Hello,

We sell mid-century style furniture to private homes and small hotels, and customers keep asking for a serving cart to go with our red-brown sideboards. We need one with two levels, on wheels, for carrying drinks and dishes between rooms. We expect to sell about 300 a year. It sits in the upper middle of our range: cost matters, but it must look like good furniture, with no fastenings in view.

It has to pass narrow doorways and stand beside an armchair, so please keep it within 750 mm long, 600 mm wide with the wheels pointing any way, and 700 mm high. One person lifts it over steps, so it should weigh no more than 7 kg empty.

Each level takes a 350 x 400 mm tray and 10 kg spread evenly, sagging no more than 3 mm. Bottles 300 mm tall stand on the lower level. Both levels need an edge at least 20 mm high to stop glasses sliding off, and a spilt drink should stay put until it is wiped up.

People walk close behind the cart, so the wheels should stay at least 40 mm inside the edge they push, at both ends. Fully loaded, it should start with less than 25 N on a hard floor and not tip on a 10 degree ramp, whichever way it faces. If the wheels catch on a carpet, a 120 N shove at the top must not damage the frame. Owners should be able to replace a worn wheel at home without tools.

It lives in heated rooms, dry in winter and damper in summer.

We are an ordinary furniture works: sawing, planing, moulding, turning, steam bending, veneering, CNC routing, boring and spraying. Local firms supply metalwork, castings, glass, upholstery and hardware.

Regards,
Purchasing

---

**What the cart has to withstand**

Two loaded levels put 20 kg on a cart of at most 7 kg. That is little for timber, so I expect the joints to decide the sizes. The hard case is a wheel caught on a carpet edge. I size for a 150 N shove instead of the 120 N asked. If two wheels take it, each sees 75 N at the floor. The middle of a lower rail is 134 mm up, so 75 x 134 = 10 N·m comes into its leg joint from below. Between the trays, 346 mm apart, two legs share the 75 N, which adds 37.5 x 173 = 6.5 N·m. I size each joint for 18 N·m.

**Keeping the wheels away from people's feet**

A swivelling wheel sweeps a circle. A 50 mm wheel trailing its stem by 15 mm reaches 40 mm from the stem. With upright legs 42 mm deep at the ends of the cart, the stem stands 21 mm inside the leg's outer edge, so the wheel swings out 19 mm beyond it. The brief wants it 40 mm inside.

I could set upright legs further in and let the top overhang. That fits within 750 mm, but the upper frame then needs four corner joints of its own besides its joints to the legs.

So I lean the legs outward toward the top, with the straight inner edge at 10 degrees. The legs remain the corners of both trays, and the upper tray becomes longer than the lower. The foot's centre is 259 mm from the middle of the cart, so the wheel reaches 299 mm. The upper end rail's outer face is at 342 mm, which leaves 43 mm. The price is a base shorter than the top, which I return to in the check.

Such a base tips more easily. If the wheels stick, a 120 N push on the loaded cart, at 256 N, needs the nearest wheel line 120 / 256 = 0.47 of the push's height out. A cart 634 mm high with that line 207 mm out has only 0.33, and goes over at about 84 N. So I make the cart low and wide. The legs end 510 mm up and measure 548 mm over their outer faces, which puts the line 243 mm out, or 0.48. The rails' lower edges are at 460 and 114 mm, just far enough apart for 300 mm bottles to pass between.

**Trays that hold a spill**

A solid board is the obvious floor for a tray. Mahogany moves about 0.2 per cent across the grain for each per cent of moisture, so a 500 mm width moves about 3 mm over a 3 per cent swing. It would have to float in its frame, and a floating floor leaks.

Plywood stays still and can be glued in all round. I choose 6 mm sheet faced with mahogany. Treated as a simply supported plate with a stiffness of 6 GPa, the upper panel sags about 1.2 mm under 10 kg, or 1.6 mm if the sheet arrives at 5.4 mm. A 12 mm sheet would add about 2.4 kg and take the cart past 7 kg.

All rails share one moulded mahogany section, 18 x 40 mm. A groove 5.2 mm wide and 6 mm deep starts 11 mm above the lower edge, and the rail stands 24 mm above the panel as the rim. Sheet thickness varies from 5.4 to 6.4 mm, so I rebate the underside of the panel to leave a 5 mm tongue gauged from the top face. Any sheet then fits the groove with 0.2 mm for glue. The tongue enters 5 mm, which leaves 1 mm of play at the bottom. At the corners the panels are notched round the leaning legs, also with 0.2 mm for glue, so the floor is closed there too. Two fine lines, 0.3 mm deep, are scored along the underside of the upper panel.

**Joints with nothing showing**

The long rails meet the legs on a 10 degree slant. I give them tenons 5.8 x 31.8 mm and 18 mm long, square to the slanted shoulder, with round edges that fill a routed mortise. At 18 N·m the tenon's bending stress is about 18,000 / 870 = 21 MPa, against roughly 70 for mahogany. Two 6 mm dowels would offer about 750 mm² of glue face in the leg; the tenon, past the mortise's chamfered mouth, gives about 1,180 mm².

The tenon sits 1.5 mm outward of the rail's middle. Centred, it would clear the panel groove by 0.1 mm; moved, it clears it by 1.6 mm.

The end rails meet the legs squarely, so a square saw cut and two 6 x 40 mm dowels are enough, bored in a jig. The dowels are 24 mm apart, so 18 N·m pulls one with 750 N. Over 377 mm² of glue face that is 2 MPa, against roughly 5 for a well-glued dowel. The legs are crowded here: the upper dowel hole of each pair passes only 2 mm behind the mortise.

**Legs**

The legs are solid mahogany, 32 mm thick, with the grain along the straight inner edge. At 600 of each hand a year, profiling on the CNC router suits them, and steam bending would gain nothing on such slight curves. The inner edge stays straight to 104 mm above the floor, 10 mm below the lower rail, so that both shoulders seat on one line. Then it curves into an upright foot. The leg is 42 mm deep at top and foot, and about 45 mm just under the lower rail.

**Wheels that come off by hand**

Plate casters need screws and a screwdriver. I buy 50 mm ball casters with brakes, since nothing else would hold the cart on a ramp. They come on the common 7.94 x 38.1 mm grip-neck stem, rated at 34 kg each. The stem clicks into a toothed steel socket driven into the leg's end, and a firm pull frees it. The hole is the standard one, 9.5 mm wide and 41.3 mm deep. The socket's crown seats 62 mm above the floor and would show for 9 mm below a leg that ended there. So the foot runs down round it, in a counterbore 19 mm wide, and ends at 53 mm. The wheel's highest point is at 48.3 mm and the body's at 49 mm, which leaves 4 mm, so the caster swings all the way round. The brake's lever sits lower, 32 mm up, and inside the 40 mm circle that the wheel sweeps. The supplier's sample must keep to both.

The socket tube bears on the wood for 32 mm. With 75 N at the floor, the hole's edge sees 75 / (9.5 x 32) + 6 x 75 x 78 / (9.5 x 32²) = 3.9 MPa. Half the loaded cart's weight, 15 mm off the stem, adds 1.2. That makes about 5 MPa, against about 7.5 for mahogany across the grain.

**Putting it together**

Both tenons that enter a leg are parallel, so a leg goes on in one straight move. I glue an upper and a lower long rail into one leg and close the side frame with a leg of the other hand, then make the second side frame. Two end rails go squarely onto each panel's tongues and take their dowels. Both trays enter the first side frame while the glue is open, and the second side frame closes the cart. I check the diagonals and clamp. Stain and satin lacquer follow, then the sockets, then the casters.

**Check against the brief**

- Size: met. 709 mm long of 750 allowed, and 510 mm high of 700. The wood is 548 mm wide, and the wheels reach 596 mm of 600 at their widest swing.
- Mass: met by calculation, about 6.1 kg of 7. 5.2 litres of mahogany at 0.6 give 3.1 kg, 3.6 litres of plywood at 0.65 give 2.3, and the casters with sockets weigh 0.65.
- Tray space: met. The lower tray, the smaller one, is 484 x 526 mm clear between legs and end rails, for a tray of 350 x 400.
- Bottles: met. They have 330 mm under the upper rails, and 306 mm to pass in over the lower ones.
- Edge: met, 24 mm against 20.
- Sag: met by calculation, 1.6 mm on the thinnest sheet, plus about 0.1 mm in the long rails, against 3.
- Spills: to be tested. It depends on an unbroken glue line.
- Wheels inside the pushed edge: met, 43 mm.
- Ramp: met by calculation. With dishes' weight 80 mm above each tray, the centre of gravity is about 359 mm up and the nearest wheel line 243 mm out, so it tips at about 34 degrees. With only the top loaded it tips at about 28.
- Brakes: to be tested. On the ramp they must hold the loaded cart's 256 x sin 10° = 44 N.
- Starting push: to be tested. I estimate 13 N with greased axles and trailing wheels.
- Shove: to be tested by racking the frame. The joints, rails and socket holes hold 150 N by calculation. A free-standing cart tips before that: at 122 N loaded, just over the 120 N asked, but at 29 N empty. So the shove asked throws the empty cart over, and the test must also show whether the frame survives the fall.
- Wheel change without tools: the parts allow it; the pull is to be tested.
- Hidden fastenings: met. The joints are glued inside the wood, and the feet cover the crowns of the caster sockets.
- Seasons: not shown yet. The only wide pieces are plywood, and the 45 mm legs move about 0.3 mm over a 3 per cent swing, but the glued corners must be tested in dry and damp air.
- Cost: not costed. Nothing needs a die or mould of our own.

The weak spot is tipping. With the wheels stuck, a push at the tops of the legs turns the loaded cart over at 256 x 243 / 510 = 122 N. The empty cart, at 60 N, goes over at 60 x 243 / 510 = 29 N, and a partly loaded one in between. Pressing down with about 165 N on an upper end rail lifts the far wheels of the empty cart. That follows from tucking the feet in, and it could hurt someone, since people will lean on a cart beside an armchair. A bigger cart would not cure it: with the wheels 40 mm inside the end rail, even a 7 kg cart 750 mm long lifts at little more than 200 N. The owner's leaflet warns of both: never lean on the cart, and if a wheel catches, lift it free instead of pushing harder. A warning cures neither, so both stay open. Before release the feet must move outward until the legs stand nearly upright, which cures the leaning, and the buyer must say whether the 40 mm may give way for it. A caught wheel would still let the empty cart tip: to stand 120 N at this height and width, it would have to weigh about 26 kg. So the buyer must also say whether a cart that goes over at so light a push is acceptable. The low trays have a price too: the upper rails end 500 mm above the floor, below an adult's hanging hands, so every grown person stoops to push. A raised handle would cure that, but the cart would then tip at a lighter push, so I have to ask the buyer which matters more. The 2 mm of wood between dowel hole and mortise calls for accurate boring.

design.py (build123d, millimetres) builds the pieces and their assembly, and ends with product, the parts list, where each made piece names the folder of its shop programs. Its other words: bodies: what moves as one, the first standing still; joins: how the copies of a body hold; joints: a tree, each at 0 in the pose drawn; rolls: how it runs on the floor; order: each copy with the way it comes from, and how far; show: about six seconds of the product at work; along: threaded on before the wire is fixed; carries: the load of its use; yearly: how many are made in a year; spec: the ratings, loads, sizes and flows of such a product.

FILE: design.py
"""Two-tier mahogany serving cart: four splayed legs, two rimmed trays, four ball casters."""
import math

from build123d import *


# Legs; y is measured from the middle of the cart, z from the floor
width = 548
height = 510
top_y = 356  # outer corner of a leg's top, before it is rounded
foot_z = 62  # the caster sockets' crowns seat here
sole_z = 53  # the feet run down round the crowns
caster_y = 259  # middle of the foot
knee_z = 104  # the straight inner edge curves into the foot from here
lean = 10  # of the straight inner edge
leg_thick = 32
leg_depth = 42  # at the top and at the foot
leg_hollow = 3  # sweep of the outer edge
leg_round = 5
leg_corner = 6

# Trays: the lower edge of the rails, and the outer face of the end rails
upper = {"z": 460, "end": 342}
lower = {"z": 114, "end": 281}
rail_high = 40
rail_thick = 18
rail_round = 2
rail_setback = 6  # long rails, from the legs' outer faces
lip = 10  # under the panel
panel_thick = 6  # the sheet comes 5.4 to 6.4 thick
tongue_thick = 5  # gauged from the panel's top face
tongue_lead = 1  # chamfer on both its edges
groove_deep = 6
panel_play = 1  # at the bottom of each groove
seams = (0, 102)  # veneer joints under the upper panel, scored into a plain sheet
seam_deep = 0.3  # half the face veneer

# Joints
fit = 0.2  # room for glue round tenons and tongues, and between panel and leg
mortise_wide = 6
mortise_long = 32  # over its round ends
mortise_deep = 19
mortise_mouth = 1.2  # chamfer that leads the tenon in and clears its root
tenon_long = 18
tenon_offset = 1.5  # outward, clear of the groove
dowel_d = 6
dowel_long = 40
dowel_in_leg = 20  # passes behind the mortise
dowel_fit = 0.1
dowel_end_room = 1
dowel_chamfer = 0.8
dowel_inset = 7  # from the rail's outer face
dowel_heights = (7, 31)  # above the rail's lower edge

# Casters: 50 mm ball caster on the standard grip-neck stem, 5/16 x 1 1/2 in
ball_d = 42
tread_d = 50
tread_wide = 12
tread_round = 0.8
camber = 20  # slope of the axle
trail = 15
ball_offset = 2.5  # sideways from the stem
ball_gap = 0.4  # between body and roller
boss_d = 11
boss_top = 49
collar_d = 15
collar_high = 3
collar_top = 53
collar_round = 1
swivels = (10, 28, 12, 98)  # each caster's heading
stem_d = 7.94
stem_long = 38.1  # above the collar
shank_long = 19  # above the collar
neck_d = 6.3
knob_high = 4.5  # as wide as the shank, so that both bear in the socket
knob_round = 2
stem_taper = 3  # length of the point, and of the step to the neck
pivot_z = 33  # the stem's point bears here
pivot_d = 2
axle_d = 7
axle_long = 16
run_play = 0.1
brake_size = (10, 13, 4)  # lever
brake_at = (-9, 30.5, 30)  # its middle; it stays inside the circle that the wheel sweeps

# Sockets: for the standard grip-neck hole, 3/8 x 1 5/8 in
crown_d = 18
crown_room = 0.5  # round it, in the foot's counterbore
crown_round = 3
crown_teeth = 16
tooth_high = 3.5  # below the seat; the points run on 2 into its end grain and are left off
tooth_gap = 2.8
socket_d = 9.5  # the stock drill nearest to 3/8 in
socket_hole = 41.3
socket_tight = 0.08  # the tube is split and springs to its hole; drawn closed
socket_wall = 0.7
socket_seat = 32  # of its tube in the wood, at full diameter
tangs = 3  # lanced from the tube; they lean in, clear of the wood, and close under the stem's knob
tang_long = 18.5
tang_wide = 3
tang_slit = 0.4
tang_catch = 0.3

slope = math.radians(lean)
leg_x = (width - leg_thick) / 2
end_rail_long = width - 2 * leg_thick
rail_x = width / 2 - rail_setback - rail_thick / 2
rebate_deep = panel_thick - tongue_thick
groove_wide = tongue_thick + fit
groove_z = lip + rebate_deep + groove_wide / 2
tenon_thick = mortise_wide - fit
tenon_wide = mortise_long - fit
mortise_offset = rail_x + tenon_offset - leg_x
trays = (upper, lower)
corners = [(-1, -1), (1, -1), (-1, 1), (1, 1)]  # near left, near right, far left, far right


def inner_y(z):
    """The legs' straight inner edge at height z."""
    return top_y - leg_depth - (height - z) * math.tan(slope)


# A leg's own X runs up its inner edge, with the grain; SIDE is the cart's side view on the leg.
leg_place = Plane((0, inner_y(height), height), x_dir=(0, math.sin(slope), math.cos(slope)), z_dir=(-1, 0, 0)).location
SIDE = Plane(leg_place.inverse() * Plane.YZ.location)


def dowel_spots(tray):
    return [(tray["end"] - dowel_inset, tray["z"] + z) for z in dowel_heights]


def mortise_x(tray):
    return (tray["z"] + rail_high / 2 - height) / math.cos(slope)


def leg_outline():
    top_in, top_out = (inner_y(height), height), (top_y, height)
    foot_in, foot_out = (caster_y - leg_depth / 2, sole_z), (caster_y + leg_depth / 2, sole_z)
    with BuildSketch(SIDE) as outline:
        with BuildLine():
            edge = Line(top_in, (inner_y(knee_z), knee_z))
            TangentArc(edge @ 1, foot_in, tangent=edge % 1)
            Line(foot_in, foot_out)
            SagittaArc(foot_out, top_out, leg_hollow)
            Line(top_out, top_in)
        make_face()
        fillet(outline.vertices().group_by(Axis.Y)[-1], leg_corner)
    return outline.sketch


def make_leg(hand):
    """hand: 1 or -1, the side along Z that faces the end rails."""
    inner_face = SIDE.offset(-hand * leg_thick / 2)
    foot = Plane(SIDE.from_local_coords((caster_y, foot_z)), z_dir=SIDE.y_dir)
    with BuildPart() as leg:
        extrude(leg_outline(), leg_thick / 2, both=True)
        sole = leg.faces().sort_by(Axis.X)[0]
        fillet([e for e in leg.edges().filter_by(Plane.XY) if e not in sole.edges()], leg_round)
        with BuildSketch(Plane.XZ):  # mortises
            with Locations([(mortise_x(tray), -hand * mortise_offset) for tray in trays]):
                SlotOverall(mortise_long, mortise_wide)
        extrude(amount=-mortise_deep, mode=Mode.SUBTRACT)
        seat = leg.faces().filter_by(Plane.XZ).sort_by(Axis.Y)[0]
        chamfer([e for mouth in seat.inner_wires() for e in mouth.edges()], mortise_mouth)
        with BuildSketch(inner_face):  # dowel holes
            with Locations(dowel_spots(upper) + dowel_spots(lower)):
                Circle(dowel_d / 2)
        extrude(amount=hand * (dowel_in_leg + dowel_end_room), mode=Mode.SUBTRACT)
        with BuildSketch(foot):  # socket hole
            Circle(socket_d / 2)
        extrude(amount=socket_hole, mode=Mode.SUBTRACT)
        with BuildSketch(foot):  # counterbore for the socket's crown
            Circle(crown_d / 2 + crown_room)
        extrude(amount=sole_z - foot_z, mode=Mode.SUBTRACT)
    return leg.part


def make_left_leg():
    return make_leg(1)


def make_right_leg():
    return make_leg(-1)


def rail_section():
    """All rails: X along the grain, the groove toward +Y."""
    with BuildSketch(Plane.YZ) as section:
        RectangleRounded(rail_thick, rail_high, rail_round)
        with Locations(((rail_thick - groove_deep) / 2, groove_z - rail_high / 2)):
            Rectangle(groove_deep, groove_wide, mode=Mode.SUBTRACT)
    return section.sketch


def shoulder(tray, end):
    """A long rail's shoulder lies on the leaning leg; the tenon stands square to it."""
    return Plane((end * inner_y(tray["z"] + rail_high / 2), 0, 0), x_dir=(0, 1, 0), z_dir=(end * math.cos(slope), 0, -math.sin(slope)))


def make_long_rail(tray):
    with BuildPart() as rail:
        extrude(rail_section(), tray["end"], both=True)
        for end in (-1, 1):
            split(bisect_by=shoulder(tray, end), keep=Keep.BOTTOM)
            with BuildSketch(shoulder(tray, end)):
                with Locations((-tenon_offset, 0)):
                    SlotOverall(tenon_wide, tenon_thick, rotation=90)
            extrude(amount=tenon_long)
    return rail.part


def make_upper_rail():
    return make_long_rail(upper)


def make_lower_rail():
    # Like the upper one
    return make_long_rail(lower)


rail_holes = [(dowel_inset - rail_thick / 2, z - rail_high / 2) for z in dowel_heights]
rail_hole_deep = dowel_long - dowel_in_leg + dowel_end_room


def make_end_rail():
    with BuildPart() as rail:
        extrude(rail_section(), end_rail_long / 2, both=True)
        for end in (-1, 1):
            with BuildSketch(Plane.YZ.offset(end * end_rail_long / 2)):
                with Locations(rail_holes):
                    Circle(dowel_d / 2)
            extrude(amount=-end * rail_hole_deep, mode=Mode.SUBTRACT)
    return rail.part


def panel_half(tray):
    """Half a panel's width and length, over its tongues."""
    reach = groove_deep - panel_play
    return rail_x - rail_thick / 2 + reach, tray["end"] - rail_thick + reach


def make_panel(tray, veneer_joints=()):
    half_x, half_y = panel_half(tray)
    with BuildPart() as panel:
        with BuildSketch(Plane.XY.offset(rebate_deep)):
            Rectangle(2 * half_x, 2 * half_y)
        extrude(amount=tongue_thick)
        chamfer(panel.edges().filter_by(Plane.XY), tongue_lead)
        with BuildSketch():
            Rectangle(2 * (half_x - groove_deep), 2 * (half_y - groove_deep))
        extrude(amount=rebate_deep)
        for sx, sy in corners:  # notches that follow the leaning legs
            with BuildSketch(Plane((sx * leg_x, sy * inner_y(tray["z"] + lip), 0), x_dir=(1, 0, 0), z_dir=(0, sy * math.sin(slope), math.cos(slope)))):
                with Locations((0, sy * leg_depth / 2)):
                    RectangleRounded(leg_thick + 2 * fit, leg_depth + 2 * fit, leg_round + fit)
            extrude(amount=leg_depth, both=True, mode=Mode.SUBTRACT)
        for x in veneer_joints:
            with BuildSketch(Plane.XZ):
                Polygon((x - seam_deep, 0), (x + seam_deep, 0), (x, seam_deep), align=None)
            extrude(amount=tray["end"], both=True, mode=Mode.SUBTRACT)
    return panel.part


def make_upper_panel():
    return make_panel(upper, seams)


def make_lower_panel():
    # Like the upper one
    return make_panel(lower)


def make_dowel():
    # 6 over its flutes, which carry the glue; drawn plain at their mean diameter
    with BuildPart() as dowel:
        Cylinder((dowel_d - dowel_fit) / 2, dowel_long, rotation=(0, 90, 0))
        chamfer(dowel.edges().filter_by(GeomType.CIRCLE), dowel_chamfer)
    return dowel.part


# The caster's pieces stand about the stem's axis, with the floor at z = 0.
ball_centre = Vector(ball_offset, trail, tread_d / 2)
AXLE = Plane(ball_centre, x_dir=(0, 1, 0), z_dir=(math.cos(math.radians(camber)), 0, -math.sin(math.radians(camber))))
knob_z = collar_top + stem_long - knob_high
tang_z = knob_z + knob_round - math.sqrt(knob_round**2 - (knob_round - tang_catch) ** 2)  # the tangs' tips lie on the knob
on_end = (Align.CENTER, Align.CENTER, Align.MIN)


def make_caster_socket():
    outer, bore, grip = (socket_d + socket_tight) / 2, socket_d / 2 - socket_wall, stem_d / 2 - tang_catch
    with BuildPart() as socket:
        with Locations((0, 0, collar_top)):
            Cylinder(crown_d / 2, foot_z - collar_top, align=on_end)
        fillet(socket.edges().sort_by(Axis.Z)[0], crown_round)
        offset(amount=-socket_wall, openings=socket.faces().sort_by(Axis.Z)[-1])
        with BuildSketch(Plane.YZ):
            Polygon((0, foot_z - tooth_high), (tooth_gap / 2, foot_z), (-tooth_gap / 2, foot_z), align=None)
        notch = extrude(amount=crown_d, mode=Mode.PRIVATE)
        with PolarLocations(0, crown_teeth):
            add(notch, mode=Mode.SUBTRACT)
        with Locations((0, 0, collar_top)):
            Cylinder(outer, foot_z - collar_top + socket_seat, align=on_end)
            Cylinder(bore, foot_z - collar_top + socket_seat, align=on_end, mode=Mode.SUBTRACT)
        root = tang_z - tang_long
        with Locations((0, 0, root)), PolarLocations(bore, tangs):
            Box(bore, tang_wide + 2 * tang_slit, tang_long + tang_slit, align=on_end, mode=Mode.SUBTRACT)
        arc = math.degrees(tang_wide / outer)
        with BuildSketch(Plane.XZ.rotated((0, 0, -arc / 2))):
            Polygon((bore, root), (bore + socket_wall, root), (grip + socket_wall, tang_z), (grip, tang_z), align=None)
        tang = revolve(revolution_arc=arc, mode=Mode.PRIVATE)
        with PolarLocations(0, tangs):
            add(tang)
    return socket.part


def make_caster_stem():
    with BuildPart() as stem:
        with Locations((0, 0, knob_z)):
            Cylinder(stem_d / 2, knob_high, align=on_end)
        fillet(stem.edges().filter_by(GeomType.CIRCLE), knob_round)
        with BuildSketch(Plane.XZ):
            Polygon((0, pivot_z), (pivot_d / 2, pivot_z), (stem_d / 2, pivot_z + stem_taper), (stem_d / 2, collar_top + shank_long),
                    (neck_d / 2, collar_top + shank_long + stem_taper), (neck_d / 2, knob_z + knob_round), (0, knob_z + knob_round), align=None)
            with Locations((0, collar_top - collar_high / 2)):
                RectangleRounded(collar_d, collar_high, collar_round)
            split(bisect_by=Plane.YZ)
        revolve()
    return stem.part


def make_caster_body():
    # The half that doesn't roll, with its axle and brake lever; drawn solid and without the keeper pin
    with BuildPart() as body:
        with Locations(AXLE):
            Sphere(ball_d / 2)
        with Locations((0, 0, ball_centre.Z)):
            Cylinder(boss_d / 2, boss_top - ball_centre.Z, align=on_end)
        split(bisect_by=AXLE.offset(-ball_gap), keep=Keep.BOTTOM)
        with BuildSketch(AXLE.offset(-ball_gap)):
            Circle(axle_d / 2)
        extrude(amount=axle_long + ball_gap)
        with Locations(brake_at):
            Box(*brake_size)
        with Locations((0, 0, pivot_z)):
            Cylinder((stem_d + run_play) / 2, boss_top, align=on_end, mode=Mode.SUBTRACT)
    return body.part


def make_caster_roller():
    # The half that rolls, about its own Z; drawn solid
    with BuildPart() as roller:
        Sphere(tread_d / 2, arc_size1=0, align=None)
        split(bisect_by=Plane.XY.offset(tread_wide), keep=Keep.BOTTOM)
        fillet(roller.edges().filter_by(Plane.XY), tread_round)
        Sphere(ball_d / 2, arc_size1=0, align=None)
        Cylinder((axle_d + run_play) / 2, axle_long, align=on_end, mode=Mode.SUBTRACT)
    return roller.part


casters = [Location((sx * leg_x, sy * caster_y, 0), (0, 0, turn)) for (sx, sy), turn in zip(corners, swivels)]
axles = [Plane(caster * AXLE.location) for caster in casters]
both_ends = (Rot(0, 0, 180), Rot(0, 0, 0))
dowel_x = end_rail_long / 2 + dowel_in_leg - dowel_long / 2

if __name__ == "__main__":
    left_leg, right_leg = make_left_leg(), make_right_leg()
    upper_rail, lower_rail, end_rail, dowel = make_upper_rail(), make_lower_rail(), make_end_rail(), make_dowel()
    socket, stem, body, roller = make_caster_socket(), make_caster_stem(), make_caster_body(), make_caster_roller()
    assembly = Compound(children=[
        *[end * Pos(leg_x, 0, 0) * leg_place * left_leg for end in both_ends],  # Left leg
        *[end * Pos(-leg_x, 0, 0) * leg_place * right_leg for end in both_ends],  # Right leg
        *[end * Location((rail_x, 0, upper["z"] + rail_high / 2), (0, 0, 90)) * upper_rail for end in both_ends],  # Upper rail
        *[end * Location((rail_x, 0, lower["z"] + rail_high / 2), (0, 0, 90)) * lower_rail for end in both_ends],  # Lower rail
        *[end * Location((0, tray["end"] - rail_thick / 2, tray["z"] + rail_high / 2), (0, 0, 180)) * end_rail for end in both_ends for tray in trays],  # End rail
        Pos(0, 0, upper["z"] + lip) * make_upper_panel(),  # Upper panel-1
        Pos(0, 0, lower["z"] + lip) * make_lower_panel(),  # Lower panel-1
        *[Pos(sx * dowel_x, sy * y, z) * dowel for sx, sy in corners for tray in trays for y, z in dowel_spots(tray)],  # Dowel
        *[caster * socket for caster in casters],  # Caster socket
        *[caster * stem for caster in casters],  # Caster stem
        *[caster * body for caster in casters],  # Caster body
        *[axle.location * roller for axle in axles],  # Caster roller
    ])

legs = ["Left leg-1", "Right leg-1", "Right leg-2", "Left leg-2"]
panels = ["Upper panel-1", "Lower panel-1"]
four = (1, 2, 3, 4)
caster_unit = "ball caster 50 mm with brake, brass plated, grip-neck stem 7.94 x 38.1, 34 kg"
tray_load = 100  # newtons
hand_force = 150  # newtons, on an upper rail when the casters are stuck
push = 300  # how far the cart is rolled


def dowels_of(corner, level=None):
    """The dowels in one leg: all four, or those of the upper (0) or lower (1) tray."""
    names = [f"Dowel-{4 * (corner - 1) + k}" for k in four]
    return names if level is None else names[2 * level:2 * level + 2]


def tray_steps(level):
    """The end rails go squarely onto the panel's tongues, and take their dowels."""
    return [{"put": [panels[level]]},
            {"put": [f"End rail-{level + 1}"], "from": [0, -1, 0], "travel": 20},
            {"put": [f"End rail-{level + 3}"], "from": [0, 1, 0], "travel": 20},
            {"put": dowels_of(1, level) + dowels_of(3, level), "from": [-1, 0, 0], "travel": 30},
            {"put": dowels_of(2, level) + dowels_of(4, level), "from": [1, 0, 0], "travel": 30}]


def side_frame(side):
    """Side 1 is the left, 2 the right: both long rails go into the near leg, and the far leg closes the frame."""
    along_tenon = [0, math.cos(slope), math.sin(slope)]
    return [{"put": [legs[side - 1]]},
            {"put": [f"Upper rail-{side}", f"Lower rail-{side}"], "from": along_tenon, "travel": 40},
            {"put": [legs[side + 1]], "from": [0, math.cos(slope), -math.sin(slope)], "travel": 40}]


product = {
    "name": "Two-tier mahogany serving cart",
    "yearly": 300,
    "pieces": {
        "Left leg": {"folder": "left_leg", "material": "mahogany", "finish": "mahogany"},
        "Right leg": {"folder": "right_leg", "material": "mahogany", "finish": "mahogany"},
        "Upper rail": {"folder": "upper_rail", "material": "mahogany", "finish": "mahogany"},
        "Lower rail": {"folder": "lower_rail", "material": "mahogany", "finish": "mahogany"},
        "End rail": {"folder": "end_rail", "material": "mahogany", "finish": "mahogany"},
        # Both panels are plywood faced with mahogany veneer
        "Upper panel": {"folder": "upper_panel", "material": "plywood", "finish": "mahogany"},
        "Lower panel": {"folder": "lower_panel", "material": "plywood", "finish": "mahogany"},
        "Dowel": {"bought": f"fluted beech dowel {dowel_d} x {dowel_long}", "material": "beech", "finish": "beech"},
        "Caster socket": {"bought": "toothed grip-neck caster socket for a 9.5 hole", "material": "steel DC01", "finish": "zinc steel", "grams": 6},
        "Caster stem": {"bought": caster_unit, "material": "cold-heading steel C10C", "finish": "zinc steel", "grams": 22},
        "Caster body": {"bought": caster_unit, "material": "zinc", "finish": "brass", "grams": 70},
        "Caster roller": {"bought": caster_unit, "material": "zinc", "finish": "brass", "grams": 65},
    },
    "bodies": {"frame": legs,
               **{f"caster {n}": [f"Caster body-{n}"] for n in four},
               **{f"roller {n}": [f"Caster roller-{n}"] for n in four}},
    "joins": [
        *[[f"{level} rail-{i % 2 + 1}", leg, "glue"] for i, leg in enumerate(legs) for level in ("Upper", "Lower")],
        *[[name, leg, "glue"] for n, leg in zip(four, legs) for name in dowels_of(n)],
        *[[name, f"End rail-{(n - 1) // 2 * 2 + k // 2 + 1}", "glue"] for n in four for k, name in enumerate(dowels_of(n))],
        *[["Upper panel-1", rail, "glue"] for rail in ("Upper rail-1", "Upper rail-2", "End rail-1", "End rail-3")],
        *[["Lower panel-1", rail, "glue"] for rail in ("Lower rail-1", "Lower rail-2", "End rail-2", "End rail-4")],
        *[[panel, leg, "glue"] for panel in panels for leg in legs],
        # A socket is hammered in and held by its teeth in the end grain, more than by its fit
        *[[f"Caster socket-{n}", leg, "press"] for n, leg in zip(four, legs)],
        *[[f"Caster stem-{n}", f"Caster socket-{n}", "snap"] for n in four],
    ],
    "joints": [
        *[{"name": f"swivel {n}", "type": "hinge", "on": "frame", "moves": f"caster {n}", "at": list(caster.position + (0, 0, boss_top)), "axis": [0, 0, 1]} for n, caster in zip(four, casters)],
        *[{"name": f"wheel {n}", "type": "hinge", "on": f"caster {n}", "moves": f"roller {n}", "at": list(axle.origin), "axis": list(axle.z_dir)} for n, axle in zip(four, axles)],
    ],
    "rolls": {"along": [0, -1, 0], "wheels": [[f"wheel {n}", f"Caster roller-{n}"] for n in four]},
    "order": [
        *side_frame(1),
        {"group": "lower tray", "steps": tray_steps(1)},
        {"put": ["@lower tray"], "from": [1, 0, 0], "travel": 40},
        {"group": "upper tray", "steps": tray_steps(0)},
        {"put": ["@upper tray"], "from": [1, 0, 0], "travel": 40},
        {"group": "right side", "steps": side_frame(2)},
        {"put": ["@right side"], "from": [1, 0, 0], "travel": 40},
        {"put": [f"Caster socket-{n}" for n in four], "from": [0, 0, -1], "travel": 40},
        *[{"put": [f"Caster {part}-{n}" for part in ("stem", "body", "roller")], "from": [0, 0, -1], "travel": 50} for n in four],
    ],
    "show": [
        {"move": {f"swivel {n}": -turn for n, turn in zip(four, swivels)}, "seconds": 1},
        {"move": {"roll": push}, "seconds": 2},
        {"move": {f"swivel {n}": 180 - turn for n, turn in zip(four, swivels)}, "seconds": 1.2},
        {"move": {"roll": 0}, "seconds": 2},
    ],
    "carries": [{"on": ["Upper panel-1"], "newtons": tray_load}, {"on": ["Lower panel-1"], "newtons": tray_load}],
    "spec": {"size": [width, 709, height],  # over the wood
             "loads": [{"on": "End rail-1", "newtons": hand_force, "way": [0, 1, 0]}, {"on": "Upper rail-1", "newtons": hand_force, "way": [1, 0, 0]}]},
}
